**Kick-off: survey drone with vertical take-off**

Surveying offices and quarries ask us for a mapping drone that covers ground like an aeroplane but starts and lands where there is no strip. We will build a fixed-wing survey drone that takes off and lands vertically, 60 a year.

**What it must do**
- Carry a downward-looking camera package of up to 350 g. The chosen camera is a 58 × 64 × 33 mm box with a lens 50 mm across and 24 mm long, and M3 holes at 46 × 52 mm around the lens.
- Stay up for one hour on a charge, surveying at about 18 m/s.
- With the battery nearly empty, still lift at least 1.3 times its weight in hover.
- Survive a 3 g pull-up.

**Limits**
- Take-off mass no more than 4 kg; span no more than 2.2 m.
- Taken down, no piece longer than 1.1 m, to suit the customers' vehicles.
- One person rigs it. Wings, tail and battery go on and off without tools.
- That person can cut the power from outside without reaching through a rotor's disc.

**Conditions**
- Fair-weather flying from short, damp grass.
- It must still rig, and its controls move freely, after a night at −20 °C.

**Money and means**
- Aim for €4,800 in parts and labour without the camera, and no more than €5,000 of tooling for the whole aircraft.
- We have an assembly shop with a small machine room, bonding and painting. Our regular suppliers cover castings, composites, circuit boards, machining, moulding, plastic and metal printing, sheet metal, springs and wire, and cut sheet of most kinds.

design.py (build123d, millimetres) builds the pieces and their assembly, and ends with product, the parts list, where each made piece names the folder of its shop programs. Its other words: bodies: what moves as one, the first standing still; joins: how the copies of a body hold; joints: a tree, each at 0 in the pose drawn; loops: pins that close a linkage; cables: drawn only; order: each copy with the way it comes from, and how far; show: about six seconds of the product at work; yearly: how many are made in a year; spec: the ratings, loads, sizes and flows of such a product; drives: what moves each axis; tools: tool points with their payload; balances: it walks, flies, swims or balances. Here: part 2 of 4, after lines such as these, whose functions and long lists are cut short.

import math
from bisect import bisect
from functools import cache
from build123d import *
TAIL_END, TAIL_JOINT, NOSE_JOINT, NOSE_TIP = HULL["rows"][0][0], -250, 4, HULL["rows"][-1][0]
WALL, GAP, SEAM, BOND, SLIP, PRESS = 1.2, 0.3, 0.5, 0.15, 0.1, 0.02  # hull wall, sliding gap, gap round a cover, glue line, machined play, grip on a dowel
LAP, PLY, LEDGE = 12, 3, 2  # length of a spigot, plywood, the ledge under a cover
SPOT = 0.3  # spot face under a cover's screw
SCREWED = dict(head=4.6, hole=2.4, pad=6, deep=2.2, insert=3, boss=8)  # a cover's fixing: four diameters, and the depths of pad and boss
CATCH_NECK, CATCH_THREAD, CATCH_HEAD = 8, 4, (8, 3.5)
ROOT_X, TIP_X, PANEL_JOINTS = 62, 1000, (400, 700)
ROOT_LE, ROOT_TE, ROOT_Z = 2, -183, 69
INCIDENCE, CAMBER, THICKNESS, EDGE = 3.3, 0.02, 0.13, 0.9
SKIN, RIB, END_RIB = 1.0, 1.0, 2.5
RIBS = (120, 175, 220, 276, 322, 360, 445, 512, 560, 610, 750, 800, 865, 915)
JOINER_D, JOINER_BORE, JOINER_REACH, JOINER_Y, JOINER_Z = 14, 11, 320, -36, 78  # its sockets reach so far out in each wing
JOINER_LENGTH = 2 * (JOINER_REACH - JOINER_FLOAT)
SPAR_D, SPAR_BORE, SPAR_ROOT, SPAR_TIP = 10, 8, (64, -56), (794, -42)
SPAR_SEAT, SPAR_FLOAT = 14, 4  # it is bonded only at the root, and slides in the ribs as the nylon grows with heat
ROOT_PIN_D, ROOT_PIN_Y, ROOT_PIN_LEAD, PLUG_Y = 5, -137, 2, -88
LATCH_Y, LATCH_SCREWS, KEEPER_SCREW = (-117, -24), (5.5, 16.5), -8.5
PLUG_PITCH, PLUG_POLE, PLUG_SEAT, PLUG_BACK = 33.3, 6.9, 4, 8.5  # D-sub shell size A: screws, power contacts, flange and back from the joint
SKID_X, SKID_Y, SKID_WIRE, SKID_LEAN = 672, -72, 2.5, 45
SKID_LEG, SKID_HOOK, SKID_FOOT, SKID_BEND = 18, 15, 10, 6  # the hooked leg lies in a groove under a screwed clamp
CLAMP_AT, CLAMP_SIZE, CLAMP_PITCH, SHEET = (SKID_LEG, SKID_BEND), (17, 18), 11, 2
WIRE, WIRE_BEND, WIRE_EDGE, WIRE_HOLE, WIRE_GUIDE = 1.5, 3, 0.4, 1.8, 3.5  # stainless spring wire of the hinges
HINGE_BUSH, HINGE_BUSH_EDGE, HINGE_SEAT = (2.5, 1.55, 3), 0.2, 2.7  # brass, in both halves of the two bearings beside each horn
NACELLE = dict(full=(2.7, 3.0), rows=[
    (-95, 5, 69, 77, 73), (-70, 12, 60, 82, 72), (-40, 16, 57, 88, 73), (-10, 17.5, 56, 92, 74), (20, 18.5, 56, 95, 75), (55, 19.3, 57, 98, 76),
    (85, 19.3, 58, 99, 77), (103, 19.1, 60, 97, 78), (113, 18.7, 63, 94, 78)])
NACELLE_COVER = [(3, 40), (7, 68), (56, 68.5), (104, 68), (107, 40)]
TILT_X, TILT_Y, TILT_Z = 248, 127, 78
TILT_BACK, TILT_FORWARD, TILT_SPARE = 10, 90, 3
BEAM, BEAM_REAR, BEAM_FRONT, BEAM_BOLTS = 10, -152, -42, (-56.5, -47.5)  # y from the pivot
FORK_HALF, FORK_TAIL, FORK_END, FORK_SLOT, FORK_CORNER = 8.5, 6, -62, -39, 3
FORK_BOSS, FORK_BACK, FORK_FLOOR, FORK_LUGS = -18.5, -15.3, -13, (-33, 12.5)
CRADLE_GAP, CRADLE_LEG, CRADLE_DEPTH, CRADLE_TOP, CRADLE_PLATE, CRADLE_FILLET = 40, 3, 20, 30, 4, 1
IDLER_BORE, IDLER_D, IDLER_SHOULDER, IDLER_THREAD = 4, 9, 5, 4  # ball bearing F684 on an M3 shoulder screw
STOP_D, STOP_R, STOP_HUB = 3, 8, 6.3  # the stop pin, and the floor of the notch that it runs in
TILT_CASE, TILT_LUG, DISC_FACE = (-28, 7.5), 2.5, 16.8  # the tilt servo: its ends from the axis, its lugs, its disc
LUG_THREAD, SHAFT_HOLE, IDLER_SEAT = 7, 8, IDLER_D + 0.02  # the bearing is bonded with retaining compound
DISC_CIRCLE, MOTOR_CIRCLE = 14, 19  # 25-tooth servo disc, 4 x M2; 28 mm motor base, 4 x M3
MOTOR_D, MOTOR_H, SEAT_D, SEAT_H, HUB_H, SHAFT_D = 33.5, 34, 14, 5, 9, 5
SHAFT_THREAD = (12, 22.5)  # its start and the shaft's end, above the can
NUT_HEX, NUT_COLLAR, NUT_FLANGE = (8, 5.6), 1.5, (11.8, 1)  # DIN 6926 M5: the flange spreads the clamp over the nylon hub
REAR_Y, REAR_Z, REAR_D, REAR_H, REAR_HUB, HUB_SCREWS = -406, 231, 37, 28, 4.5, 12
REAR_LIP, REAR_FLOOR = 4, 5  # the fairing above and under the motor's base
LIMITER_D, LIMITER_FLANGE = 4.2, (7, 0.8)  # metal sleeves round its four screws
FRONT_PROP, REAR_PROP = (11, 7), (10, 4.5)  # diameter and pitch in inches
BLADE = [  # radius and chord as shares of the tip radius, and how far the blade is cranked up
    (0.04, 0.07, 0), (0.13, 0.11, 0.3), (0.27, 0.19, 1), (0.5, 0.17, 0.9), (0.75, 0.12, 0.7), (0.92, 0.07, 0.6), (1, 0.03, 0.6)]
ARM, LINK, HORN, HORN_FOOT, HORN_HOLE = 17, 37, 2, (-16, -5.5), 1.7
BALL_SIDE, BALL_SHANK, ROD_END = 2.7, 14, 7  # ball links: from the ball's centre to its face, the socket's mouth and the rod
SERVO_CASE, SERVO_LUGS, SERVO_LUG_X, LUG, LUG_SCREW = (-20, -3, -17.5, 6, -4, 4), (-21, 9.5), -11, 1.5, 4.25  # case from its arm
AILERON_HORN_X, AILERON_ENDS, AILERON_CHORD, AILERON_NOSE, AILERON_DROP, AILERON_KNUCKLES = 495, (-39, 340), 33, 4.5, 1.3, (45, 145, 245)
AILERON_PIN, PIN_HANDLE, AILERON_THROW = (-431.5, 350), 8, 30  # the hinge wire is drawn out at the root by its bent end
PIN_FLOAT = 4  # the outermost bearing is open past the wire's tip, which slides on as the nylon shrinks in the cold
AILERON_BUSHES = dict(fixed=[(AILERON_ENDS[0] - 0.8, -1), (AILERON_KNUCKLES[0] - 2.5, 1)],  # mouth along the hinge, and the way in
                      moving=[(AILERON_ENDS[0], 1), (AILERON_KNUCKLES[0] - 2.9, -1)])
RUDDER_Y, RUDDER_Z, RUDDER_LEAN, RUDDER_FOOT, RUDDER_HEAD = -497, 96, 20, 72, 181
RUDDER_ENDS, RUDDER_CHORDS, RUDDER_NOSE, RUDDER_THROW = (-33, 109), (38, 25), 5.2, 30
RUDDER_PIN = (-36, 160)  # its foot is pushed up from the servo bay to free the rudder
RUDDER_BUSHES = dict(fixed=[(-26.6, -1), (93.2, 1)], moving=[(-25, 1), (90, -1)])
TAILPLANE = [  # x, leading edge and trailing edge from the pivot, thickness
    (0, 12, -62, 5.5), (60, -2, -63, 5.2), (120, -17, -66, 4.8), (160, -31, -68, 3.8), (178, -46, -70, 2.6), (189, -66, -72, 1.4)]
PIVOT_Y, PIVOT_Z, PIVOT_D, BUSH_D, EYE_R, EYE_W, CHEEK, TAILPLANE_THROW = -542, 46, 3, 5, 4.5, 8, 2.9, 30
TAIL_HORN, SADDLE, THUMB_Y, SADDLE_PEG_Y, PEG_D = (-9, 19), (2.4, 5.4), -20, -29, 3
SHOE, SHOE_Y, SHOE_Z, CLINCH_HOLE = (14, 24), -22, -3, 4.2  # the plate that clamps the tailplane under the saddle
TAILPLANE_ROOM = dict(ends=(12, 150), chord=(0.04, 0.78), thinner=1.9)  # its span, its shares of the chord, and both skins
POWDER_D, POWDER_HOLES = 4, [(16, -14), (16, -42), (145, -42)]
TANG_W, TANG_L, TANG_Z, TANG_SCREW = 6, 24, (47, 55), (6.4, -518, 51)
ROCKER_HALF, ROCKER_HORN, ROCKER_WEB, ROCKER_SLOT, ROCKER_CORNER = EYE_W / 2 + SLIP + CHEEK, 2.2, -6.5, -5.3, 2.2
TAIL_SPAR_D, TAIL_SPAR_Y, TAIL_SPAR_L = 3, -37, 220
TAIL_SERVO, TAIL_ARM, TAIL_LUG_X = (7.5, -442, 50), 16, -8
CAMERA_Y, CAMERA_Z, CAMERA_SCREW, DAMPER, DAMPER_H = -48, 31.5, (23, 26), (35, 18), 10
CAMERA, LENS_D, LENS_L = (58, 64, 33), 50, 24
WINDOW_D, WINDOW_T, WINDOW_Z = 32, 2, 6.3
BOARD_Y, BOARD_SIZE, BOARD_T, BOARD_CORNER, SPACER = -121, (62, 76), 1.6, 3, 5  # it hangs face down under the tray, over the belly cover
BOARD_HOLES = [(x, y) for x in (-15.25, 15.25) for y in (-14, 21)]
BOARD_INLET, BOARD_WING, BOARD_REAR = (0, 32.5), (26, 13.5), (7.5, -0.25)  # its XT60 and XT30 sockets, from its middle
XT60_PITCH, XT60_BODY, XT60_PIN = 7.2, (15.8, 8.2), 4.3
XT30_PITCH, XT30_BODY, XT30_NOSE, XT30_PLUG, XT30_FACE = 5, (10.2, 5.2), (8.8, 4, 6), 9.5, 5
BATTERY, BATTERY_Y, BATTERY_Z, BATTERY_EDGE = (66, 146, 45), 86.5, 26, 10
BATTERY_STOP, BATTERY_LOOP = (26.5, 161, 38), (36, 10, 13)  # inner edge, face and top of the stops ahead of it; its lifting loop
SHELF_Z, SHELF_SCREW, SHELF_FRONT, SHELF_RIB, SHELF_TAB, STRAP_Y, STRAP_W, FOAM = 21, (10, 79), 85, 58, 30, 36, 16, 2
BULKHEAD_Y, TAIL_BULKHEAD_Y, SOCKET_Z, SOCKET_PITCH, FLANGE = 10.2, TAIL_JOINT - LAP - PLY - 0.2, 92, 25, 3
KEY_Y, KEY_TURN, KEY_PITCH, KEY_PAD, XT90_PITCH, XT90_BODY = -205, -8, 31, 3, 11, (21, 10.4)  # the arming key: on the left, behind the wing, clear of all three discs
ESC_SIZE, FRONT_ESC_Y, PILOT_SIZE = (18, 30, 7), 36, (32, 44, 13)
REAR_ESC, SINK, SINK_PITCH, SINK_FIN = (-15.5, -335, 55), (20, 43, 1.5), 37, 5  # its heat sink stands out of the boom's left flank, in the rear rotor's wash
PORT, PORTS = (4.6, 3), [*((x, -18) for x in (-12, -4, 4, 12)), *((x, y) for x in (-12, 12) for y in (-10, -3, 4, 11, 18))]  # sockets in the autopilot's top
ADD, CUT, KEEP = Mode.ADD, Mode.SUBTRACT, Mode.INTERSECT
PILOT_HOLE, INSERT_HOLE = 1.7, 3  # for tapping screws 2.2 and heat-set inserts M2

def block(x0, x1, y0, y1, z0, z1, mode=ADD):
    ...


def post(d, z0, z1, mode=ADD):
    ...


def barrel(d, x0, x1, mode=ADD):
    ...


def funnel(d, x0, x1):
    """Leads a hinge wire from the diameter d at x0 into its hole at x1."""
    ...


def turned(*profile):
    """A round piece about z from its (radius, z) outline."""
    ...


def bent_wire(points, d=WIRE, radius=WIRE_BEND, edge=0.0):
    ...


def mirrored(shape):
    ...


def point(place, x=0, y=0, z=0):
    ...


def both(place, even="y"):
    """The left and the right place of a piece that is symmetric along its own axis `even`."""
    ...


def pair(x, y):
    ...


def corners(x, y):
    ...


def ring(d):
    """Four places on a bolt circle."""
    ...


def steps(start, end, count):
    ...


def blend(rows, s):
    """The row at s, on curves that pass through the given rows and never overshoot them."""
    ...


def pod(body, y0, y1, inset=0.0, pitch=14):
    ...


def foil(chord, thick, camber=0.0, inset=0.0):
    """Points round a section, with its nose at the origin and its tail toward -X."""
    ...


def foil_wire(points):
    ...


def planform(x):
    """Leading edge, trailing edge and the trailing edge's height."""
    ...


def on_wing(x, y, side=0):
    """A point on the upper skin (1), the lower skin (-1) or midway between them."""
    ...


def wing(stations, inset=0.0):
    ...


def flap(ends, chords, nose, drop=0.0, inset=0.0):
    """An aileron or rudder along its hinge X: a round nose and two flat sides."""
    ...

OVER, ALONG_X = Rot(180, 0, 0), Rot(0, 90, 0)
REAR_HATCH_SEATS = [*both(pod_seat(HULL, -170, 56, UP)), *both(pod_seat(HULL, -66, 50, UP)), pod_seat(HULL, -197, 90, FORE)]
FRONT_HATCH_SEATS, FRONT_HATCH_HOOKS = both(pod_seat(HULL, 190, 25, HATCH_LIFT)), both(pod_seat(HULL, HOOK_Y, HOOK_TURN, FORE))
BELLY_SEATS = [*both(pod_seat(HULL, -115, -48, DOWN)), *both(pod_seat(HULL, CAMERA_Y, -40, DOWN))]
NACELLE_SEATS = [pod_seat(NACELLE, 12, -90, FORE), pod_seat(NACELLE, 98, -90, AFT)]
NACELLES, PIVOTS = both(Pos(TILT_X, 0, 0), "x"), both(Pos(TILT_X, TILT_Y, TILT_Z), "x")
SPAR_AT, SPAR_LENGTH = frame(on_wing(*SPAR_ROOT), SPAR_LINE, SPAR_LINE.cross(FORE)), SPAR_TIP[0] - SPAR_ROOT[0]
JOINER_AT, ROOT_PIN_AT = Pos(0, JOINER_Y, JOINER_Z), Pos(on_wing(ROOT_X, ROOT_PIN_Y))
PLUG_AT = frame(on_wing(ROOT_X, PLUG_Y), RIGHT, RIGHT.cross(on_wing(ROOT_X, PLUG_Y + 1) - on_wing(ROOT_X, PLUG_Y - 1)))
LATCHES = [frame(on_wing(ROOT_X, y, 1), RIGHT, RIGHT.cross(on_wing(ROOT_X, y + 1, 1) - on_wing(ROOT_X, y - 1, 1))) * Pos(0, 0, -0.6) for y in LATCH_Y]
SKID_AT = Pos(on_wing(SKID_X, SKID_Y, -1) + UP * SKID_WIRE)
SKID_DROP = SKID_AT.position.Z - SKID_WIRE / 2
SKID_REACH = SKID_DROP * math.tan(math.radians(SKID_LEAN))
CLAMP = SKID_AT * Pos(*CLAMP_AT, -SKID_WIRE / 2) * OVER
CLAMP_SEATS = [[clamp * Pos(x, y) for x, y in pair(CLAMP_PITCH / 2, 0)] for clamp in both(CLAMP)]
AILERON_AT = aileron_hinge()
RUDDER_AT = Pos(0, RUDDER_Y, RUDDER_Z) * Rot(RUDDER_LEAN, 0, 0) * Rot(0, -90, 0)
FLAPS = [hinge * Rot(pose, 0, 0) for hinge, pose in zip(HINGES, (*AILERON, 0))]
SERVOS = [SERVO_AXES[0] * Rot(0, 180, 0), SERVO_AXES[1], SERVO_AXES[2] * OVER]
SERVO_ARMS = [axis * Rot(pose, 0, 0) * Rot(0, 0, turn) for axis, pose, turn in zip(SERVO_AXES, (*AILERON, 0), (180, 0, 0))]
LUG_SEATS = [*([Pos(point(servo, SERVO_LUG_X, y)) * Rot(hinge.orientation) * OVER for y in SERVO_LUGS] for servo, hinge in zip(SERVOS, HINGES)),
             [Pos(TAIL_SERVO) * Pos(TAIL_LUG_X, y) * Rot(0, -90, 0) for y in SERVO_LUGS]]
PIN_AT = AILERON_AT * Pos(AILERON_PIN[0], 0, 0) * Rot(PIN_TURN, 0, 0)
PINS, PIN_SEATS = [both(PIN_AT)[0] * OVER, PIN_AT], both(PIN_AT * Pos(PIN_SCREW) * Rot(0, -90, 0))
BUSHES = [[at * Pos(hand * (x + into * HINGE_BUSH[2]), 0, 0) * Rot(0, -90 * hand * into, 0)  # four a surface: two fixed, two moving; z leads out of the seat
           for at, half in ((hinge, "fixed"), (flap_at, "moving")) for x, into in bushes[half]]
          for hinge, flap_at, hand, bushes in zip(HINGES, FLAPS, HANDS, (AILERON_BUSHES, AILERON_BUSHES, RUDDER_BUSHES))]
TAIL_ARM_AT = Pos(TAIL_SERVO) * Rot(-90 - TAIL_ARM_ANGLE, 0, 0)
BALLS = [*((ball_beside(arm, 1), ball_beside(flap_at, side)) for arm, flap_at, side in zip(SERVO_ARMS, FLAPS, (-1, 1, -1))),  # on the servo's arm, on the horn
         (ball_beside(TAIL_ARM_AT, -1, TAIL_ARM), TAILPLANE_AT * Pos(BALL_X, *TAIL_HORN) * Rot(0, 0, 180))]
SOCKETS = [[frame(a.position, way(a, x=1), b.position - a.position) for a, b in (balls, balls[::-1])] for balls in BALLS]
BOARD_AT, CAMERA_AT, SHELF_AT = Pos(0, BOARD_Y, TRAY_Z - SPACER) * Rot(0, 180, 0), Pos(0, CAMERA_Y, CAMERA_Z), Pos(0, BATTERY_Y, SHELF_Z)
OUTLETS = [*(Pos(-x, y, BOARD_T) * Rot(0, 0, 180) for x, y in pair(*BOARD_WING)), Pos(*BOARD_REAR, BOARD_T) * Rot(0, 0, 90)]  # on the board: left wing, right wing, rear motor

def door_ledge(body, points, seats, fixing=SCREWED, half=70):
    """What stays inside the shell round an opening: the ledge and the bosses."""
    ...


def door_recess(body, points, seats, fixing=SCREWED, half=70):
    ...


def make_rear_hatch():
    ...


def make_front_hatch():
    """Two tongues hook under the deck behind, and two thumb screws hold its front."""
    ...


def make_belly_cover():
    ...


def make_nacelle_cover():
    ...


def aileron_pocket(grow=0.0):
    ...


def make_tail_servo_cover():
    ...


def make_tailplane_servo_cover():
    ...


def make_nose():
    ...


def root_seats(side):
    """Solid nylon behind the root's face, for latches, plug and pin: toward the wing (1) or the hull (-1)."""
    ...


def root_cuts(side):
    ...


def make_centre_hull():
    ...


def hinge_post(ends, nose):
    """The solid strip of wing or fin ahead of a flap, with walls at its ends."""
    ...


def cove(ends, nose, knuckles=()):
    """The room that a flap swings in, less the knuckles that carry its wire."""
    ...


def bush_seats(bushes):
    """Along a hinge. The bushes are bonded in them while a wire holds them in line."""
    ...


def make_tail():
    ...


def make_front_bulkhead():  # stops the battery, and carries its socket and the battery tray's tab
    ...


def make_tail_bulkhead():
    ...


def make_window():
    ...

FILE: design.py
def make_power_board():  # battery inlet, current sensor, three fused motor outlets, two 7.4 V converters and one of 5 V
    with BuildPart() as board:
        with BuildSketch():
            RectangleRounded(*BOARD_SIZE, BOARD_CORNER)
            with Locations(*BOARD_HOLES):
                Circle(1.6, mode=CUT)
            with Locations(*pair(XT60_PITCH / 2, BOARD_INLET[1])):
                Circle(XT60_PIN / 2 + 0.1, mode=CUT)
            with Locations(*[tuple(point(at, 0, y))[:2] for at in OUTLETS for y in (-XT30_PITCH / 2, XT30_PITCH / 2)]):
                Circle(0.9, mode=CUT)
        extrude(amount=BOARD_T)
    return board.part


# ---- Wing

def rib(x, thick):
    """A rib with a hole in its nose and a slot for cables behind the spar; it is trimmed by the skin."""
    front, back, _ = planform(x)
    depth = lambda y: on_wing(x, y, 1).Z - on_wing(x, y, -1).Z
    spar = point(SPAR_AT, x - SPAR_ROOT[0]).Y
    start, end, nose = (on_wing(x, y) for y in (spar - 13, back + max(0.3 * (front - back), AILERON_CHORD + 11 if 430 < x < 850 else 0), front - 13))
    with BuildPart() as part:
        with BuildSketch(Plane.YZ.offset(x - thick / 2)):
            with Locations(((front + back) / 2, 78)):
                Rectangle(front - back + 4, 50)
            with Locations((nose.Y, nose.Z)):
                Circle(max(depth(nose.Y) - 6, 4) / 2, mode=CUT)
            with Locations(((start.Y + end.Y) / 2, (start.Z + end.Z) / 2 + 0.2)):
                SlotOverall(max(start.Y - end.Y, 1) + 8, min(max(depth(end.Y) - 5, 4), 8), rotation=math.degrees(math.atan(0.09)), mode=CUT)
        extrude(amount=thick)
        if x < SPAR_TIP[0]:
            with Locations((x - thick / 2, spar, 78)):
                block(-2 * (thick == RIB), thick + 2 * (thick == RIB), -7, 7, -25, 25)
    return part.part


def ribs(x0, x1):
    end = [rib(x1 - (END_RIB - 2) / 2, END_RIB + 2)] if x1 in PANEL_JOINTS else []
    return [*end, *(rib(x, RIB) for x in RIBS if x0 < x < x1)]


def spigot(x):
    """The rim that the next panel's skin is bonded on, and that sets its incidence."""
    with BuildPart() as rim:
        add(wing([x - 1, x + LAP], SKIN + BOND))
        add(wing([x - 2, x + LAP + 1], 2 * SKIN + BOND), mode=CUT)
        with Locations(AILERON_AT):
            block(AILERON_ENDS[0], AILERON_ENDS[1], -70, AILERON_NOSE + 2, -15, 15, CUT)
    return rim.part


def spar_bore():
    with Locations(SPAR_AT):
        barrel(SPAR_D + 2 * BOND, -10, SPAR_LENGTH + SPAR_FLOAT, CUT)


def wire_way():
    """Wide holes lead the hinge wire through the ribs."""
    with Locations(AILERON_AT):
        barrel(WIRE_GUIDE, AILERON_PIN[0] + 9, AILERON_ENDS[0] - 9, CUT)


def aileron_bay():
    with Locations(AILERON_AT):
        add(cove((AILERON_ENDS[0] - 0.8, AILERON_ENDS[1] + 0.8), AILERON_NOSE, AILERON_KNUCKLES), mode=CUT)
        barrel(WIRE_HOLE, AILERON_ENDS[0] - 9, AILERON_PIN[1] + PIN_FLOAT, CUT)
        bush_seats(AILERON_BUSHES["fixed"])
        funnel(WIRE_GUIDE + 2.4, AILERON_ENDS[0] - 9, AILERON_ENDS[0] - 5)
        funnel(WIRE_GUIDE + 0.5, AILERON_ENDS[1] + 0.7, AILERON_ENDS[1] + 3)
        for x in AILERON_KNUCKLES[1:]:
            funnel(HINGE_SEAT + 0.2, x - 2.6, x - 1)


@cache
def make_right_inner_panel():
    x0, x1, nacelle = ROOT_X, PANEL_JOINTS[0], NACELLES[1]
    rear, front = NACELLE["rows"][0][0], NACELLE["rows"][-1][0]
    with BuildPart() as inside:
        add([*ribs(x0, x1), root_seats(1)])
        with Locations(SPAR_AT):
            block(-1, SPAR_SEAT, -SPAR_D / 2 - 1.5, SPAR_D / 2 + 1.5, -20, 20)
        with Locations(PIN_AT):
            block(-2, 8, -3, PIN_HANDLE + 1.5, -20, 20)
        with Locations(JOINER_AT):
            barrel(JOINER_D + 2.2, x0, JOINER_REACH + 2.5)
            for a, b in ((x0, TILT_X - 27.5), (TILT_X + 27.5, JOINER_REACH + 2.5)):
                block(a, b, -3.5, 3.5, -20, 20)
        with Locations(PIVOTS[1]):
            block(-6.7, 6.7, BEAM_REAR - 8, BEAM_REAR + 42, -6.7, 6.7)
            block(-0.7, 0.7, BEAM_REAR - 8, BEAM_REAR + 26, -30, 30)
            block(-25, 25, BEAM_REAR + 40, BEAM_REAR + 41.5, -4, 6)
            block(-25, 25, front - TILT_Y - 2, front - TILT_Y + 1, -30, 30)
    with BuildPart() as room:
        add(wing([x0 + 1, x1 + 0.5], SKIN))
        with Locations(nacelle):
            add(pod(NACELLE, rear + 10, front - 1, WALL, pitch=12))
        add(inside.part, mode=CUT)
        with Locations(nacelle):
            add(door_ledge(NACELLE, NACELLE_COVER, NACELLE_SEATS, half=25), mode=CUT)
    with BuildPart() as panel:
        add(wing([x0, x1]))
        with Locations(nacelle):
            add(pod(NACELLE, rear, front, pitch=12))
        add(room.part, mode=CUT)
        with Locations(nacelle):
            add(door_recess(NACELLE, NACELLE_COVER, NACELLE_SEATS, half=25), mode=CUT)
        with BuildPart(mode=CUT):
            add(root_cuts(1))
            with Locations(JOINER_AT):
                barrel(JOINER_D + GAP, x0 - 1, JOINER_REACH + GAP)
                barrel(6, x0, JOINER_REACH + 6)
            with Locations(on_wing(x0, ROOT_LE - 13)):
                barrel(5, -1, END_RIB + 1)
            with Locations(PIN_AT):  # for the hinge wire's bent end and the screw that keeps it
                barrel(WIRE_HOLE, 0, 9)
                block(-6, WIRE_HOLE / 2, -WIRE_HOLE / 2, PIN_HANDLE + 0.5, -WIRE_HOLE / 2, WIRE_HOLE / 2)
                block(0, WIRE_BEND, 0, WIRE_BEND - 0.6, -WIRE_HOLE / 2, WIRE_HOLE / 2)
            with Locations(PIN_SEATS[1]):
                post(4.8, 0, 5)
                post(2.6, -WIRE_HOLE, 0)
                post(PILOT_HOLE, -7.5, 0)
            with Locations(PIVOTS[1]):
                block(-BEAM / 2 - BOND, BEAM / 2 + BOND, BEAM_REAR, BEAM_REAR + 45, -BEAM / 2 - BOND, BEAM / 2 + BOND)
                block(FORK_BACK - GAP, -FORK_BACK + GAP, front - TILT_Y - 3, 0, -FORK_HALF - GAP, FORK_HALF + GAP)
                block(-5, 5, front - TILT_Y - 3, 0, 0, 13.5)
        add(spigot(x1))
        wire_way()
        spar_bore()
    return panel.part


@cache
def make_right_middle_panel():
    x0, x1 = PANEL_JOINTS
    with BuildPart() as inside:
        add(ribs(x0, x1))
        with Locations(AILERON_AT):
            hinge_post(AILERON_ENDS, AILERON_NOSE)
            block(AILERON_ENDS[0] - 8, AILERON_ENDS[0], -3.8, 3.8, -15, 15)
        with Locations(*LUG_SEATS[1]):
            post(6.4, -15, -LUG / 2)
        with Locations(SKID_AT):
            block(-8, x1 - SKID_X + 1, -3.5, 3.5, -6, 3.5)
            block(-8, x1 - SKID_X + 1, -0.8, 0.8, 0, 20)
            block(SKID_LEG - CLAMP_SIZE[0] / 2 - 1.5, x1 - SKID_X + 1, 0, SKID_HOOK + 2, -6, 3)
        with Locations(*CLAMP_SEATS[1]):
            post(6, -6, 0)
    with BuildPart() as room:
        add(wing([x0 - 0.5, x1 + 0.5], SKIN))
        add(inside.part, mode=CUT)
    with BuildPart() as panel:
        add(wing([x0, x1]))
        add(room.part, mode=CUT)
        add(spigot(x1))
        aileron_bay()
        wire_way()
        add(aileron_pocket(SEAM), mode=CUT)
        with Locations(*LUG_SEATS[1]):
            post(INSERT_HOLE, -LUG / 2 - 3.8, 0, CUT)
        with BuildSketch(Plane(SKID_AT).offset(SKID_WIRE / 2)):  # the skid's groove
            with BuildLine():
                FilletPolyline((-5.5, 0), (SKID_LEG, 0), (SKID_LEG, SKID_HOOK + GAP), radius=SKID_BEND)
            trace(line_width=SKID_WIRE + 0.2)
        extrude(amount=-12, mode=CUT)
        with BuildSketch(Plane(CLAMP)):
            RectangleRounded(CLAMP_SIZE[0] + 2 * GAP, CLAMP_SIZE[1] + 2 * GAP, 3)
        extrude(amount=6, mode=CUT)
        with Locations(*CLAMP_SEATS[1]):
            post(INSERT_HOLE, -4.8, 0, CUT)
        spar_bore()
    return panel.part


@cache
def make_right_tip_panel():
    x0 = PANEL_JOINTS[1]
    with BuildPart() as inside:
        add(ribs(x0, TIP_X))
        with Locations(AILERON_AT):
            hinge_post(AILERON_ENDS, AILERON_NOSE)
            block(AILERON_ENDS[1], AILERON_PIN[1] + 3, -3, 3, -15, 15)
    with BuildPart() as room:
        add(wing(steps(x0 - 0.5, 965, 20), SKIN))
        add(inside.part, mode=CUT)
    with BuildPart() as panel:
        add(wing(steps(x0, TIP_X, 26)))
        add(room.part, mode=CUT)
        aileron_bay()
        spar_bore()
    return panel.part


def make_left_inner_panel():
    return mirrored(make_right_inner_panel())


def make_left_middle_panel():
    return mirrored(make_right_middle_panel())


def make_left_tip_panel():
    return mirrored(make_right_tip_panel())


SKID_PATHS = [[(side * x, y, z) for x, y, z in ((SKID_LEG, SKID_HOOK, 0), (SKID_LEG, 0, 0), (0, 0, 0), (-SKID_REACH, 0, -SKID_DROP), (-SKID_REACH - SKID_FOOT, 0, -SKID_DROP))]
              for side in (-1, 1)]


def make_left_wing_skid():
    return bent_wire(SKID_PATHS[0], SKID_WIRE, SKID_BEND)


def make_right_wing_skid():
    return bent_wire(SKID_PATHS[1], SKID_WIRE, SKID_BEND)


def make_skid_clamp():
    with BuildPart() as clamp:
        with BuildSketch():
            RectangleRounded(*CLAMP_SIZE, 3)
            with GridLocations(CLAMP_PITCH, 0, 2, 1):
                Circle(1.2, mode=CUT)
        extrude(amount=SHEET)
    return clamp.part


# ---- Control surfaces

def hinged_flap(ends, chords, nose, drop, knuckles, bearings, bushes):
    """A hollow flap with a bearing for the wire beside each knuckle and at each end, and a slot for the horn."""
    with BuildPart() as room:
        add(flap((ends[0] - 1, ends[1] + 1), chords, nose, drop, EDGE))
        with Locations(*[(x, 0) for x in (*knuckles, *bearings)]):
            block(-9, 9, -4.2, 10, -10, 10, CUT)
        block(-2.6, 2.6, HORN_FOOT[0] - 1.5, HORN_FOOT[1] + 1.5, -10, 10, CUT)
    with BuildPart() as part:
        add(flap(ends, chords, nose, drop))
        add(room.part, mode=CUT)
        for x, half in zip(knuckles, (2.9, 3.4, 3.4)):  # the first knuckle locates it, the others have play
            block(x - half, x + half, -2.8, 10, -10, 10, CUT)
            funnel(WIRE_GUIDE, x + half - 0.1, x + half + 1.5)
        for x in (*knuckles, *bearings):
            for side in (-1, 1):
                funnel(6.4, x + side * 9.1, x + side * 6.5)
        block(-HORN / 2 - BOND, HORN / 2 + BOND, HORN_FOOT[0] - BOND, HORN_FOOT[1] + BOND, -10, 0.8, CUT)
        barrel(WIRE_HOLE, ends[0] - 1, ends[1] + 1, CUT)
        bush_seats(bushes["moving"])
    return part.part


@cache
def make_right_aileron():
    return hinged_flap(AILERON_ENDS, (AILERON_CHORD, AILERON_CHORD), AILERON_NOSE, AILERON_DROP, AILERON_KNUCKLES, AILERON_ENDS, AILERON_BUSHES)


def make_left_aileron():
    return mirrored(make_right_aileron())


def make_rudder():
    bearings = [(z - RUDDER_Z) / math.cos(math.radians(RUDDER_LEAN)) for z in (RUDDER_FOOT, RUDDER_HEAD)]
    with BuildPart() as rudder:
        add(hinged_flap(RUDDER_ENDS, RUDDER_CHORDS, RUDDER_NOSE, 0, (), bearings, RUDDER_BUSHES))
        with Locations(RUDDER_AT.inverse()):
            block(-20, 20, -600, -400, RUDDER_FOOT, RUDDER_HEAD, KEEP)
    return rudder.part


def make_control_horn():
    rear, front = HORN_FOOT
    with BuildPart() as horn:
        with BuildSketch(Plane.YZ.offset(-HORN / 2)) as sketch:
            Polygon((rear, 0.8), (rear, -6), (-1, -ARM - 4.5), (4.5, -ARM - 1.5), (front, -6), (front, 0.8), align=None)
            fillet(sketch.vertices().sort_by(Axis.Y)[:2], 2.4)
            with Locations((0, -ARM)):
                Circle(HORN_HOLE / 2, mode=CUT)
        extrude(amount=HORN)
    return horn.part


AILERON_PIN_PATH = [(AILERON_PIN[1] - AILERON_PIN[0], 0, 0), (0, 0, 0), (0, PIN_HANDLE, 0)]


def make_aileron_pin():
    return bent_wire(AILERON_PIN_PATH, edge=WIRE_EDGE)


def make_rudder_pin():
    with BuildPart() as pin:
        barrel(WIRE, *RUDDER_PIN)
        chamfer(pin.edges().filter_by(GeomType.CIRCLE), WIRE_EDGE)
    return pin.part


def make_hinge_bush():
    (d, bore, length), e = HINGE_BUSH, HINGE_BUSH_EDGE
    return turned((bore / 2, 0), (d / 2, 0), (d / 2, length - e), (d / 2 - e, length), (bore / 2, length))


def half_tailplane(ends=(0, TAILPLANE[-1][0]), chord=(0, 1), thinner=0.0):
    rows = [(x, *blend(TAILPLANE, x)) for x in steps(*ends, round((ends[1] - ends[0]) / 10) + 1)]
    return Solid.make_loft([foil_wire([Vector(x, front - chord[0] * (front - back) + p.X, p.Y) for p in foil((chord[1] - chord[0]) * (front - back), thick - thinner)])
                            for x, front, back, thick in rows])


def make_tailplane():
    """A thin shell, solid where the saddle and the shoe clamp it."""
    with BuildPart() as room:
        add(half_tailplane(**TAILPLANE_ROOM))
        with Locations((0, TAIL_SPAR_Y)):
            block(0, TAIL_SPAR_L / 2 + 1.5, -TAIL_SPAR_D / 2 - 1.1, TAIL_SPAR_D / 2 + 1.1, -5, 5, CUT)
        with Locations(*POWDER_HOLES):
            post(POWDER_D, -5, 0)
    with BuildPart() as plane:
        add(half_tailplane())
        add(room.part, mode=CUT)
        mirror(about=Plane.YZ)
        with BuildSketch():
            with Locations((0, SHOE_Y)):
                RectangleRounded(*SHOE, 3)
        extrude(amount=SHOE_Z)
        with BuildPart(mode=CUT):
            block(-ROCKER_HALF - GAP, ROCKER_HALF + GAP, ROCKER_WEB - ROCKER_CORNER - GAP, 20, -10, 10)
            block(-ROCKER_HALF - GAP, ROCKER_HALF + GAP, SADDLE_PEG_Y - 4 - SEAM, 0, SADDLE[0], 10)
            with Locations((0, THUMB_Y), (0, SADDLE_PEG_Y)):
                post(PEG_D + GAP, SHOE_Z, 5)
            with Locations((0, TAIL_SPAR_Y)):  # groove for the spar
                block(-TAIL_SPAR_L / 2 - GAP, TAIL_SPAR_L / 2 + GAP, -TAIL_SPAR_D / 2 - BOND, TAIL_SPAR_D / 2 + BOND, -5, 0.8)
    return plane.part


def make_tailplane_shoe():
    with BuildPart() as shoe:
        with BuildSketch():
            with Locations((0, SHOE_Y)):
                RectangleRounded(*SHOE, 3)
            with Locations((0, THUMB_Y)):
                Circle(CLINCH_HOLE / 2, mode=CUT)
            with Locations((0, SADDLE_PEG_Y)):
                Circle((PEG_D + GAP) / 2, mode=CUT)
        extrude(amount=SHEET)
    return shoe.part


def rocker_corners():
    """From the side, as y, z and radius: the cheeks round the pivot, the horn, and the saddle that the tailplane hangs under."""
    (y, z), (under, top), rear, r = TAIL_HORN, SADDLE, SADDLE_PEG_Y - 4, ROCKER_CORNER
    return [(EYE_R, -EYE_R, EYE_R), (EYE_R, top, EYE_R), (y + 3.2, top, r), (y + 3.2, z + 3.2, 3), (y - 3.2, z + 3.2, 3), (y - 4.5, top, r),
            (rear, top, 1), (rear, under, 1), (ROCKER_WEB, under, r), (ROCKER_WEB, -EYE_R, r)]

def rocker_outline():
    with BuildSketch(Plane.YZ) as sketch:
        Polygon(*[corner[:2] for corner in rocker_corners()], align=None)
        for y, z, radius in rocker_corners():
            fillet(sketch.vertices().sort_by_distance((y, z))[0], radius)
    return sketch.sketch


def rocker_slot():
    with BuildSketch() as sketch:
        with Locations((0, 2 * EYE_R)):
            RectangleRounded(EYE_W + 2 * SLIP, 2 * (2 * EYE_R - ROCKER_SLOT), ROCKER_CORNER)
    return sketch.sketch


def make_tail_rocker():
    with BuildPart() as rocker:
        extrude(rocker_outline(), amount=ROCKER_HALF, both=True)
        for side in (-1, 1):
            block(side * ROCKER_HORN / 2, side * 10, -30, 10, SADDLE[1], 30, CUT)
        extrude(rocker_slot(), amount=10, both=True, mode=CUT)
        with Locations((0, SADDLE_PEG_Y)):
            post(PEG_D - PRESS, 0, 10, CUT)
        with Locations((0, THUMB_Y)):
            post(3.2, 0, 10, CUT)
        with Locations((0, *TAIL_HORN)):
            barrel(1.7, -5, 5, CUT)
        barrel(PIVOT_D - PRESS, -10, 10, CUT)
    return rocker.part


def make_tail_mount():
    face, (low, high) = TAIL_END - PIVOT_Y, (z - PIVOT_Z for z in TANG_Z)
    with BuildPart() as mount:
        with BuildSketch(Plane.YZ.offset(-TANG_W / 2)):
            Circle(EYE_R)
            Polygon((-2.4, 3.8), (1.6, -4.2), (face, low - 1.5), (face, low), (face + TANG_L - 1, low), (face + TANG_L, low + 1), (face + TANG_L, high - 1),
                    (face + TANG_L - 1, high), (face, high), (face, high + 2), (face - 2, high + 2), align=None)
            Circle((BUSH_D + SLIP) / 2, mode=CUT)
            with Locations((TANG_SCREW[1] - PIVOT_Y, TANG_SCREW[2] - PIVOT_Z)):
                Circle(PILOT_HOLE / 2, mode=CUT)
        extrude(amount=TANG_W)
    return mount.part


BUSH_BORE, BUSH_EDGE = PIVOT_D + 0.05, 0.3
SEAT_BORE, SEAT_EDGE = SHAFT_D + 0.1, 0.4


def make_tail_bush():
    r, bore, e = BUSH_D / 2, BUSH_BORE / 2, BUSH_EDGE
    return turned((bore, 0), (r - e, 0), (r, e), (r, EYE_W - e), (r - e, EYE_W), (bore, EYE_W))


# ---- Tilt unit

def make_propeller_seat():
    r, bore, e = SEAT_D / 2, SEAT_BORE / 2, SEAT_EDGE
    return turned((bore, 0), (r - e, 0), (r, e), (r, SEAT_H - e), (r - e, SEAT_H), (bore, SEAT_H))


def fork_outline():
    """From above: a tail for the beam, a post under each servo lug, and a side that carries the idler screw and the stop pin."""
    rear, front = (y + side * 4 for y, side in zip(FORK_LUGS, (1, -1)))
    back, nose = FORK_SLOT + 1, FORK_LUGS[1] + 3.25
    hollows = [(FORK_FLOOR, rear), (FORK_FLOOR, front), (FORK_BACK, -11), (-FORK_TAIL, back)]
    with BuildSketch() as sketch:
        Polygon((FORK_TAIL, FORK_END), (FORK_TAIL, rear), *hollows[:2], (FORK_TAIL, front), (FORK_TAIL, nose), (FORK_BOSS, nose), (FORK_BOSS, -11),
                hollows[2], (FORK_BACK, back), hollows[3], (-FORK_TAIL, FORK_END), align=None)
        fillet([v for v in sketch.vertices() if any(math.dist((v.X, v.Y), p) < 0.01 for p in hollows)], FORK_CORNER)
    return sketch.sketch


def fork_slot():
    with BuildSketch(Plane.YZ) as sketch:
        with Locations((FORK_END, 0)):
            RectangleRounded(2 * (FORK_SLOT - FORK_END), BEAM + SLIP, FORK_CORNER)
    return sketch.sketch


def make_tilt_fork():
    with BuildPart() as fork:
        extrude(fork_outline(), amount=FORK_HALF, both=True)
        extrude(fork_slot(), amount=BEAM, both=True, mode=CUT)
        with Locations(*[(0, y) for y in BEAM_BOLTS]):
            post(3, 0, FORK_HALF, CUT)
            post(3.2, -FORK_HALF, 0, CUT)
        with Locations(*[(0, y) for y in FORK_LUGS]):
            barrel(3, FORK_TAIL - LUG_THREAD, FORK_TAIL, CUT)
            barrel(2.5, FORK_TAIL - LUG_THREAD - 2, FORK_TAIL, CUT)
        barrel(3, FORK_BOSS, FORK_FLOOR, CUT)
        with Locations((0, -STOP_R)):
            barrel(STOP_D - PRESS, FORK_BOSS, FORK_FLOOR, CUT)
    return fork.part


def cradle_outline():
    with BuildSketch() as sketch:
        Circle(CRADLE_DEPTH / 2)
        Rectangle(CRADLE_DEPTH, CRADLE_TOP, align=(Align.CENTER, Align.MIN))
    return sketch.sketch


STOP_ARC = (180 - TILT_BACK - TILT_SPARE, TILT_BACK + TILT_FORWARD + 2 * TILT_SPARE)  # the stop pin's notch, open so that the cradle lifts off: start and sweep


def make_tilt_cradle():
    outer = CRADLE_GAP / 2 + CRADLE_LEG
    with BuildPart() as cradle:
        extrude(Plane.YZ * cradle_outline(), amount=outer, both=True)
        with BuildSketch(Plane.XZ):
            RectangleRounded(CRADLE_GAP, 2 * (CRADLE_TOP - CRADLE_PLATE), CRADLE_FILLET)
        extrude(amount=CRADLE_DEPTH, both=True, mode=CUT)
        barrel(IDLER_SEAT, -outer, outer, CUT)
        with BuildSketch(Plane.XY.rotated((STOP_ARC[0], 0, 0))):
            with Locations((-outer / 2, STOP_HUB)):
                Rectangle(outer, 2 * STOP_D, align=(Align.CENTER, Align.MIN))
        revolve(axis=Axis.X, revolution_arc=STOP_ARC[1], mode=CUT)
        with Locations(*[Rot(turn, 0, 0) * Pos(0, STOP_HUB + STOP_D / 2) for turn in (STOP_ARC[0], sum(STOP_ARC))]):
            barrel(STOP_D, -outer, 0, CUT)
            block(-outer, 0, 0, STOP_D, -STOP_D / 2, STOP_D / 2, CUT)
        with Locations(*[(0, y, z) for y, z in ring(DISC_CIRCLE)]):
            barrel(2.2, 0, outer, CUT)
        with Locations(*ring(MOTOR_CIRCLE)):
            post(3.2, CRADLE_TOP - CRADLE_PLATE, CRADLE_TOP, CUT)
        post(SHAFT_HOLE, CRADLE_TOP - CRADLE_PLATE, CRADLE_TOP, CUT)
    return cradle.part


# ---- Bought parts, to their outer sizes

def screw(d, length, head, recess, tip=None):
    """The head bears on z = 0; `head` is its outline, `recess` the sides, size and depth of the drive."""
    tip = tip or (0.38 * d, 0.12 * d)
    with BuildPart() as part:
        add(turned((0, -length), (tip[0], -length), (d / 2, tip[1] - length), (d / 2, 0), *head, (0, head[-1][1])))
        with BuildSketch(Plane.XY.offset(head[-1][1])):
            if recess[0] == 6:
                RegularPolygon(recess[1] / 2, 6, major_radius=False)
            else:
                Rectangle(recess[1], 0.5)
                Rectangle(0.5, recess[1])
        extrude(amount=-recess[2], mode=CUT)
    return part.part


def pan_screw(length):
    return screw(2, length, [(2, 0), (2, 0.7), (1.2, 1.6)], (4, 2, 0.9))


def button_screw(length):
    return screw(3, length, [(2.85, 0), (2.85, 0.25), (2.6, 0.66), (1.3, 1.65)], (6, 2, 1))


def cap_screw(d, length, head, key=1.5):
    return screw(d, length, [(head / 2, 0), (head / 2, 0.9 * d), (head / 2 - 0.1, d)], (6, key, d / 2))


def tapping_screw(length):
    return screw(2.2, length, [(2.1, 0), (2.1, 1), (1.4, 1.83)], (4, 2.2, 1), (0.2, 1.76))


def make_idler_screw():
    r = IDLER_BORE / 2 - 0.01
    return screw(3, IDLER_THREAD, [(r, 0), (r, IDLER_SHOULDER), (3, IDLER_SHOULDER), (3, IDLER_SHOULDER + 1.3)], (6, 2, 1.6))


def knurled_screw(head, height, length, neck=0.0):
    """An M3 thumb screw; a captive one is turned down for `neck` under its head."""
    r, e = head / 2, 0.5
    shank = [(1.5, -neck), (1.1, -neck), (1.1, 0)] if neck else [(1.5, 0)]
    with BuildPart() as part:
        add(turned((0, -length), (1.1, -length), (1.5, 0.4 - length), *shank, (r - e, 0), (r, e), (r, height - e), (r - e, height), (0, height)))
        with PolarLocations(r + 0.1, 18):
            post(0.8, 0, height, CUT)
    return part.part


def nut(d, flats, height, collar=0.0):
    with BuildPart() as part:
        with BuildSketch():
            RegularPolygon(flats / 2, 6, major_radius=False)
        extrude(amount=height)
        if collar:
            post(flats - 0.6, height, height + collar)
        post(d, 0, height + collar, CUT)
    return part.part


def make_propeller_nut():
    with BuildPart() as part:
        add(nut(SHAFT_D, *NUT_HEX, NUT_COLLAR))
        add(sleeve(NUT_FLANGE[0], SHAFT_D, 0, NUT_FLANGE[1]))
    return part.part


def sleeve(d, bore, z0, z1):
    with BuildPart() as part:
        post(d, z0, z1)
        post(bore, z0, z1, CUT)
    return part.part


def collared(d, length, flange, height, bore):
    """A sleeve under z = 0 with a flange above it: a compression limiter or a clinch nut."""
    return turned((bore / 2, -length), (d / 2, -length), (d / 2, 0), (flange / 2, 0), (flange / 2, height), (bore / 2, height))


def dowel(d, length):
    return turned((0, 0), (0.4 * d, 0), (d / 2, 0.1 * d), (d / 2, length - 0.1 * d), (0.4 * d, length), (0, length))


def cased(x, y, z, edge=1.5):
    """A module in its case or shrink sleeve, standing on z = 0."""
    with BuildPart() as part:
        block(-x / 2, x / 2, -y / 2, y / 2, 0, z)
        fillet(part.edges().filter_by(Axis.Y), edge)
    return part.part


def make_stator(d, core, height):
    """Base with four M3 holes, bearing tube and twelve wound teeth of an outrunner."""
    with BuildPart() as part:
        add(turned((0, 0), (d / 2 - 2.5, 0), (d / 2, 2.5), (d / 2, 5), (0, 5)))
        post(11, 5, height - 7.5)
        post(17, 7.5, height - 8.5)
        with PolarLocations(0, 12):
            block(7, core / 2 - 0.4, -2, 2, 7.5, height - 8.5)
        post(SHAFT_D + 0.05, 0, height, CUT)
        with Locations(*ring(MOTOR_CIRCLE)):
            post(3, 0, 4.8, CUT)
    return part.part


def bell(d, core, height):
    """The vented can with its magnets, and the shaft inside it."""
    with BuildPart() as part:
        add(turned((0, 0.5), (SHAFT_D / 2, 0.5), (SHAFT_D / 2, height - 7), (core / 2, height - 7), (core / 2, 5.6), (d / 2, 5.6),
                   (d / 2, height - 6), (d / 2 - 2.5, height - 1.5), (8, height), (0, height)))
        with BuildSketch(Plane.XY.offset(height - 9)):
            with PolarLocations(d / 2 - 5.5, 6):
                SlotOverall(8, 4.4, rotation=90)
        extrude(amount=10, mode=CUT)
    return part.part


def make_front_rotor():
    with BuildPart() as part:
        add(bell(MOTOR_D, 28, MOTOR_H))
        post(SHAFT_D, MOTOR_H, MOTOR_H + SHAFT_THREAD[1])
    return part.part


def make_rear_rotor():
    with BuildPart() as part:
        add(bell(REAR_D, 31, REAR_H))
        post(4, REAR_H, REAR_H + 4)
        with GridLocations(0, HUB_SCREWS, 1, 2):
            post(3, REAR_H - 5, REAR_H, CUT)
    return part.part


def propeller(size, hand, hub_d, hub_h, bore, rise=0.0, screws=0):
    """Two twisted blades; hand 1 turns anticlockwise as seen from above."""
    radius, pitch = size[0] * 25.4 / 2, size[1] * 25.4
    wires = []
    for share in (0.04, 0.09, 0.15, 0.22, 0.3, 0.4, 0.52, 0.64, 0.76, 0.86, 0.94, 1):
        chord, r = blend(BLADE, share)[0] * radius, share * radius
        twist, thick = min(math.atan(pitch / (2 * math.pi * r)), math.radians(27)), 0.8 + 2.6 * (1 - share) ** 2
        across, up = Vector(0, hand * math.cos(twist), math.sin(twist)), Vector(0, -hand * math.sin(twist), math.cos(twist))
        centre = Vector(r, 0, hub_h / 2 + rise * blend(BLADE, share)[1])
        nose, tail = centre + across * 0.45 * chord, centre - across * 0.55 * chord
        wires.append(Wire([Edge.make_three_point_arc(nose, centre + up * 0.8 * thick, tail), Edge.make_three_point_arc(tail, centre - up * 0.2 * thick, nose)]))
    with BuildPart() as part:
        post(hub_d, 0, hub_h)
        with PolarLocations(0, 2):
            add(Solid.make_loft(wires))
        post(bore, -2, hub_h + 2, CUT)
        post(hub_d + 8, -5, 0, CUT)
        if screws:
            with GridLocations(0, screws, 1, 2):
                post(3.2, 0, hub_h, CUT)
    return part.part


def make_tilt_servo():  # mid-size case, 35.5 x 15, with a lug at each end
    with BuildPart() as case:
        block(FORK_FLOOR + 0.7, 15, *TILT_CASE, -7.5, 7.5)
        fillet(case.edges().filter_by(Axis.Z), 1.5)
        block(FORK_TAIL, FORK_TAIL + TILT_LUG, FORK_LUGS[0] - 3.25, FORK_LUGS[1] + 3.25, -7, 7)
        with Locations(*[(0, y) for y in FORK_LUGS]):
            barrel(3.2, 0, 10, CUT)
        barrel(6.05, 9, 15, CUT)
    return case.part


def make_tilt_disc():
    with BuildPart() as disc:
        barrel(6, 9.1, 16)
        barrel(9, 15.2, 17)
        barrel(18.5, DISC_FACE, CRADLE_GAP / 2)
        with Locations(*[(0, y, z) for y, z in ring(DISC_CIRCLE)]):
            barrel(2, DISC_FACE, CRADLE_GAP / 2, CUT)
    return disc.part


def make_thin_servo(upright=False):  # 23.5 x 8, with lugs for mounting flat or upright
    with BuildPart() as case:
        block(*SERVO_CASE)
        fillet(case.edges().filter_by(Axis.X), 1)
        with Locations(Pos(TAIL_LUG_X, 0, 0) * ALONG_X if upright else Pos(SERVO_LUG_X, 0, 0)):
            block(-3, 3, SERVO_LUGS[0] - 3, SERVO_LUGS[1] + 3, -LUG / 2, LUG / 2)
            with Locations(*[(0, y) for y in SERVO_LUGS]):
                post(2.2, -1, 1, CUT)
        barrel(4.05, -7, -3, CUT)
    return case.part


def make_servo_arm(length):
    with BuildPart() as arm:
        barrel(4, -6.9, -2)
        barrel(6, -2.8, HORN / 2)
        with BuildSketch(Plane.YZ.offset(-HORN / 2)):
            with Locations((0, -length / 2)):
                SlotCenterToCenter(length, 4.6, rotation=90)
            with Locations((0, -length)):
                Circle(HORN_HOLE / 2, mode=CUT)
        extrude(amount=HORN)
    return arm.part


def make_ball():
    with BuildPart() as ball:
        Sphere(2, rotation=(0, 90, 0))
        barrel(2.6, -BALL_SIDE, BALL_SIDE)
        barrel(1.6, -BALL_SIDE, BALL_SIDE, CUT)
    return ball.part


def make_ball_socket():
    with BuildPart() as socket:
        barrel(6, -1.3, 1.3)
        post(2.6, 0, 5)
        post(3.6, 5, BALL_SHANK)
        Sphere(2.02, rotation=(0, 90, 0), mode=CUT)
        post(2, 6, BALL_SHANK, CUT)
    return socket.part


def make_latch():
    with BuildPart() as latch:
        block(1.5, 20, -4, 4, 0, 0.8)
        with Locations((0, -3.5), (0, 3.5)):
            block(8, 22, -0.5, 0.5, 0.8, 3.6)
        block(19.5, 22, -4, 4, 2.8, 3.6)
        block(8.5, 13.5, -4, 4, 2.8, 3.6)
        with BuildSketch(Plane.XY.offset(1.4)):
            with Locations((3.6, 0)):
                RectangleRounded(17.6, 10.2, 2)
                RectangleRounded(15.2, 7.8, 0.8, mode=CUT)
        extrude(amount=1.2)
        with Locations(*[(x, 0) for x in LATCH_SCREWS]):
            post(2.4, 0, 1, CUT)
    return latch.part


def make_latch_keeper():
    with BuildPart() as keeper:
        block(-12, -3, -3, 3, 0, 0.8)
        block(-4, -3, -3, 3, 0, 3.4)
        block(-4.6, -3, -3, 3, 2.7, 3.4)
        with Locations((KEEPER_SCREW, 0)):
            post(2.4, 0, 1, CUT)
    return keeper.part


def root_plug(side):
    """D-sub 7W2: two power and five signal contacts. The socket (-1) enters the plug's shell (1)."""
    with BuildPart() as plug:
        block(side * (PLUG_SEAT - 0.8), side * PLUG_SEAT, -19.6, 19.6, -6.25, 6.25)
        block(side * PLUG_SEAT, side * PLUG_BACK, -13.4, 13.4, -5, 5)
        with BuildSketch(Plane.YZ.offset(side * (PLUG_SEAT - 0.8))):
            RectangleRounded(*((26.2, 9.4) if side > 0 else (24.6, 7.8)), 2.5)
            if side > 0:
                RectangleRounded(25, 8.2, 2.5, mode=CUT)
        extrude(amount=-side * 6)
        with Locations((0, -PLUG_PITCH / 2), (0, PLUG_PITCH / 2)):
            barrel(3, side * (PLUG_SEAT - 1), side * PLUG_SEAT, CUT)
    return plug.part


def make_beam():
    with BuildPart() as beam:
        block(-BEAM / 2, BEAM / 2, BEAM_REAR, BEAM_FRONT, -BEAM / 2, BEAM / 2)
        block(-4, 4, BEAM_REAR, BEAM_FRONT, -4, 4, CUT)
        with Locations(*[(0, y) for y in BEAM_BOLTS]):
            post(3.2, -BEAM, BEAM, CUT)
    return beam.part


def make_camera():  # a box camera with its four fixing holes round the lens
    with BuildPart() as camera:
        Box(*CAMERA, align=(Align.CENTER, Align.CENTER, Align.MIN))
        fillet(camera.edges().filter_by(Axis.Z), 4)
        post(LENS_D, -LENS_L, 0)
        post(WINDOW_D - 10, -LENS_L, 1 - LENS_L, CUT)
        with Locations(*corners(*CAMERA_SCREW)):
            post(3, 0, 4, CUT)
    return camera.part


def make_autopilot():
    with BuildPart() as pilot:
        add(cased(*PILOT_SIZE))
        with Locations(*[(x, y, PILOT_SIZE[2]) for x, y in PORTS]):
            Box(PORT[0], PORT[0], 2 * PORT[1], mode=CUT)
    return pilot.part


def make_rear_controller():
    with BuildPart() as controller:
        with Locations((0, 0, -ESC_SIZE[2])):
            add(cased(*ESC_SIZE))
        block(-SINK[0] / 2, SINK[0] / 2, -SINK[1] / 2, SINK[1] / 2, 0, SINK[2])
        with GridLocations(0, 3.5, 1, 9):
            block(-SINK[0] / 2, SINK[0] / 2, -0.5, 0.5, SINK[2], SINK[2] + SINK_FIN)
        with GridLocations(0, SINK_PITCH, 1, 2):
            post(2.4, 0, SINK[2], CUT)
    return controller.part


def make_battery():
    wide, long, high = BATTERY_LOOP
    with BuildPart() as pack:
        with BuildSketch(Plane.XZ.offset(2 - BATTERY[1] / 2)):
            with Locations((0, BATTERY[2])):
                RectangleRounded(wide, 2 * high, 10)
                RectangleRounded(wide - 2, 2 * high - 2, 9, mode=CUT)
        extrude(amount=long)
        add(cased(*BATTERY, BATTERY_EDGE))
    return pack.part


def make_damper():
    return turned((0, 3.6), (1.5, 3.6), (1.5, 0), (4, 0), (4, DAMPER_H), (1.5, DAMPER_H), (1.5, DAMPER_H + 4), (0, DAMPER_H + 4))


def make_spacer():
    with BuildPart() as spacer:
        with BuildSketch():
            RegularPolygon(2.5, 6, major_radius=False)
        extrude(amount=SPACER)
        post(3, -6, 0)
        post(3, 1, SPACER, CUT)
    return spacer.part


def make_strap():
    wide, high = BATTERY[0], BATTERY_Z + BATTERY[2] - SHELF_Z
    with BuildPart() as strap:
        with BuildSketch(Plane.XZ) as loop:
            Rectangle(wide, high, align=(Align.CENTER, Align.MIN))
            fillet(loop.vertices().sort_by(Axis.Y)[2:], BATTERY_EDGE)
            fillet(loop.vertices().sort_by(Axis.Y)[:2], 4)
            inner = loop.face()
            offset(amount=1.2)
            add(inner, mode=CUT)
        extrude(amount=STRAP_W / 2, both=True)
    return strap.part


def shroud(size, z0, z1, wall=0.0, mode=ADD):
    """A length of an XT60's or XT90's section, `wall` inside its outline."""
    block(wall - size[0] / 2, size[0] / 2 - wall, wall - size[1] / 2, size[1] / 2 - wall, z0, z1, mode)


def panel_socket(size, pitch, back, floor, mouth):
    """It is fitted from behind a panel at z = 0, and has two M3 nuts in its flange."""
    with BuildPart() as socket:
        block(-pitch / 2 - 4, pitch / 2 + 4, -7, 7, -FLANGE, 0)
        shroud(size, back, mouth)
        shroud(size, floor, mouth, 1, CUT)
        with GridLocations(pitch, 0, 2, 1):
            post(3, -FLANGE, 0, CUT)
    return socket.part


def make_board_socket():
    with BuildPart() as socket:
        shroud(XT60_BODY, -8, 8)
        shroud(XT60_BODY, 1, 8, 1, CUT)
        with GridLocations(XT60_PITCH, 0, 2, 1):
            post(XT60_PIN, -9 - BOARD_T, -8)
    return socket.part


def make_battery_plug():
    with BuildPart() as plug:
        shroud(XT60_BODY, 1, 8, 1 - PRESS)
        shroud(XT60_BODY, 8, 16)
    return plug.part


def make_arming_key():  # a plug with its poles bridged inside, and a loop to pull it by
    with BuildPart() as key:
        shroud(XT90_BODY, -10, 0, 1 - PRESS)
        shroud(XT90_BODY, 0, 10)
        with BuildSketch(Plane.XZ):
            with Locations((0, 10)):
                RectangleRounded(XT90_BODY[0] - 1, 16, 7)
                RectangleRounded(XT90_BODY[0] - 6, 11, 4.5, mode=CUT)
        extrude(amount=2, both=True)
    return key.part


def xt30(size, z0, z1, mode=ADD):
    """A length of an XT30's section; its two cut corners key it."""
    with BuildSketch(Plane.XY.offset(z0), mode=Mode.PRIVATE) as section:
        Rectangle(size[1], size[0])
        chamfer(section.vertices().sort_by(Axis.Y)[:2], size[1] / 4)
    extrude(Plane.XY.offset(z0) * section.sketch_local, amount=z1 - z0, mode=mode)


def make_motor_socket():
    with BuildPart() as socket:
        xt30(XT30_BODY, 0, XT30_FACE)
        xt30(XT30_NOSE, XT30_FACE, XT30_FACE + XT30_NOSE[2])
        with GridLocations(0, XT30_PITCH, 1, 2):
            post(1.6, -BOARD_T - 1, 0)
    return socket.part


def make_motor_plug():
    with BuildPart() as plug:
        xt30(XT30_BODY, 0, XT30_PLUG)
        xt30([size - 0.04 for size in XT30_NOSE], 0, XT30_NOSE[2], CUT)
    return plug.part


def make_sma_jack():
    with BuildPart() as jack:
        with BuildSketch(Plane.XY.offset(5)):
            RegularPolygon(4, 6, major_radius=False)
        extrude(amount=2)
        post(6.35, -8, 5)
        post(3.5, 7, 11)
    return jack.part


def make_whip():
    with BuildPart() as whip:
        post(9, -22, -3)
        post(6.35, -8.5, -3, CUT)
        with Locations((0, 0, -22)):
            Sphere(4.5)
            add(Rot(0, 90, 0) * turned((0, 0), (3.6, 0), (2.6, 72), (1.6, 74), (0, 74)))
    return whip.part


if __name__ == "__main__":
    m2x6, m2x8, m3x5, m3x6, m3x8, m3x10, m3x18 = pan_screw(6), pan_screw(8), *(button_screw(length) for length in (5, 6, 8, 10, 18))
    tap6, tap9, disc_screw, ball_screw, insert = tapping_screw(6.5), tapping_screw(9.5), cap_screw(2, 6, 3.8), cap_screw(1.6, 6, 3), sleeve(3, 2, -3, 0)
    big_insert, catch_screw, limiter = sleeve(4, 3, -4, 0), knurled_screw(*CATCH_HEAD, CATCH_NECK + CATCH_THREAD, CATCH_NECK), collared(LIMITER_D, REAR_FLOOR, *LIMITER_FLANGE, 3.2)
    nacelle_cover, clamp, horn, bush, aileron_pin = make_nacelle_cover(), make_skid_clamp(), make_control_horn(), make_hinge_bush(), make_aileron_pin()
    fork, cradle, beam, seat = make_tilt_fork(), make_tilt_cradle(), make_beam(), make_propeller_seat()
    tilt_servo, tilt_disc, thin_servo, servo_arm = make_tilt_servo(), make_tilt_disc(), make_thin_servo(), make_servo_arm(ARM)
    stator, rotor, front_prop = make_stator(MOTOR_D, 28, MOTOR_H), make_front_rotor(), propeller(FRONT_PROP, 1, 17, HUB_H, SHAFT_D + 0.05)
    inner_ring = sleeve(5.6, IDLER_BORE, 0, 4)
    outer_ring = turned((2.85, 0), (IDLER_D / 2, 0), (IDLER_D / 2, 3), (5.15, 3), (5.15, 4), (2.85, 4))
    latch, keeper, plug, socket = make_latch(), make_latch_keeper(), root_plug(1), root_plug(-1)
    ball, ball_socket, rod = make_ball(), make_ball_socket(), turned((0, 0), (1, 0), (1, 2 * ROD_END - LINK), (0, 2 * ROD_END - LINK))
    spar, esc = sleeve(SPAR_D, SPAR_BORE, 0, SPAR_LENGTH), cased(*ESC_SIZE)
    damper, spacer, strap, m3_nut, prop_nut = make_damper(), make_spacer(), make_strap(), nut(3, 5.5, 2.4), make_propeller_nut()
    idler_screw, stop_pin, root_pin = make_idler_screw(), dowel(STOP_D, 10), dowel(ROOT_PIN_D, 24)
    motor_socket, motor_plug, battery_plug = make_motor_socket(), make_motor_plug(), make_battery_plug()
    outside = -CRADLE_GAP / 2 - CRADLE_LEG
    door_seats = [*REAR_HATCH_SEATS, *BELLY_SEATS, *(at * s for at in NACELLES for s in NACELLE_SEATS)]
    lug_seats, clamp_seats, balls = ([at for two in places for at in two] for places in (LUG_SEATS, CLAMP_SEATS, BALLS))
    latches = [both(at)[k] for k in (0, 1) for at in LATCHES]
    plug_screws = [(at, y) for at in both(PLUG_AT) for y in (-PLUG_PITCH / 2, PLUG_PITCH / 2)]
    dampers = [CAMERA_AT * Pos(x, y) for x, y in corners(*DAMPER)]
    spacers = [BOARD_AT * Pos(x, y, -SPACER) for x, y in BOARD_HOLES]
    assembly = Compound(children=[
        Location() * make_centre_hull(),  # Centre hull-1
        Location() * make_nose(),  # Nose-1
        Location() * make_tail(),  # Tail-1
        Location() * make_rear_hatch(),  # Rear hatch-1
        Location() * make_front_hatch(),  # Front hatch-1
        Location() * make_belly_cover(),  # Belly cover-1
        Location() * make_tail_servo_cover(),  # Tail servo cover-1
        Location() * make_tailplane_servo_cover(),  # Tailplane servo cover-1
        Pos(0, CAMERA_Y, WINDOW_Z) * make_window(),  # Window-1
        Pos(0, BULKHEAD_Y + PLY, 0) * Rot(90, 0, 0) * make_front_bulkhead(),  # Front bulkhead-1
        Pos(0, TAIL_BULKHEAD_Y + PLY, 0) * Rot(90, 0, 0) * make_tail_bulkhead(),  # Tail bulkhead-1
        *[s * Pos(0, 0, -SCREWED["deep"]) * insert for s in door_seats],  # Hatch insert
        *[s * Pos(0, 0, -SPOT) * m2x6 for s in door_seats],  # Hatch screw, nylon patch
        *[s * Pos(0, 0, -SPOT - z) * big_insert for z in (CATCH_NECK, 0) for s in FRONT_HATCH_SEATS],  # Catch insert
        *[s * Pos(0, 0, -SPOT) * catch_screw for s in FRONT_HATCH_SEATS],  # Catch screw

        Location() * make_left_inner_panel(),  # Left inner panel-1
        Location() * make_right_inner_panel(),  # Right inner panel-1
        Location() * make_left_middle_panel(),  # Left middle panel-1
        Location() * make_right_middle_panel(),  # Right middle panel-1
        Location() * make_left_tip_panel(),  # Left tip panel-1
        Location() * make_right_tip_panel(),  # Right tip panel-1
        *[at * ALONG_X * spar for at in both(SPAR_AT)],  # Wing spar
        JOINER_AT * ALONG_X * sleeve(JOINER_D, JOINER_BORE, -JOINER_LENGTH / 2, JOINER_LENGTH / 2),  # Wing joiner-1
        *[at * Pos(-10, 0, 0) * ALONG_X * root_pin for at in both(ROOT_PIN_AT)],  # Root pin
        *[at * plug for at in both(PLUG_AT)],  # Root plug
        *[at * socket for at in both(PLUG_AT)],  # Root socket
        *[at * Pos(PLUG_SEAT - 0.8, y, 0) * Rot(0, -90, 0) * tap6 for at, y in plug_screws],  # Root plug screw
        *[at * Pos(0.8 - PLUG_SEAT, y, 0) * ALONG_X * tap6 for at, y in plug_screws],  # Root socket screw
        *[at * latch for at in latches],  # Wing latch
        *[at * keeper for at in latches],  # Latch keeper
        *[at * Pos(x, 0, 0.8) * tap6 for at in latches for x in LATCH_SCREWS],  # Latch screw
        *[at * Pos(KEEPER_SCREW, 0, 0.8) * tap6 for at in latches],  # Keeper screw
        both(SKID_AT, "x")[0] * make_left_wing_skid(),  # Left wing skid-1
        SKID_AT * make_right_wing_skid(),  # Right wing skid-1
        *[at * clamp for at in both(CLAMP)],  # Skid clamp
        *[s * insert for s in clamp_seats],  # Clamp insert
        *[s * Pos(0, 0, SHEET) * m2x6 for s in clamp_seats],  # Clamp screw, thread lock

        FLAPS[0] * make_left_aileron(),  # Left aileron-1
        FLAPS[1] * make_right_aileron(),  # Right aileron-1
        FLAPS[2] * make_rudder(),  # Rudder-1
        *[at * aileron_pin for at in PINS],  # Aileron pin
        *[s * tap6 for s in PIN_SEATS],  # Pin screw
        RUDDER_AT * make_rudder_pin(),  # Rudder pin-1
        *[at * bush for four in BUSHES for at in four],  # Hinge bush
        *[at * horn for at in FLAPS],  # Control horn
        *[at * thin_servo for at in SERVOS],  # Surface servo
        *[at * servo_arm for at in SERVO_ARMS],  # Surface servo arm
        Pos(TAIL_SERVO) * make_thin_servo(True),  # Tailplane servo-1
        TAIL_ARM_AT * make_servo_arm(TAIL_ARM),  # Tailplane servo arm-1
        *[at * ball for at in balls],  # Link ball
        *[at * ball_socket for two in SOCKETS for at in two],  # Link socket
        *[at * Pos(BALL_SIDE + lever, 0, 0) * ALONG_X * ball_screw for at, lever in zip(balls, [HORN] * 7 + [ROCKER_HORN])],  # Link screw, thread lock
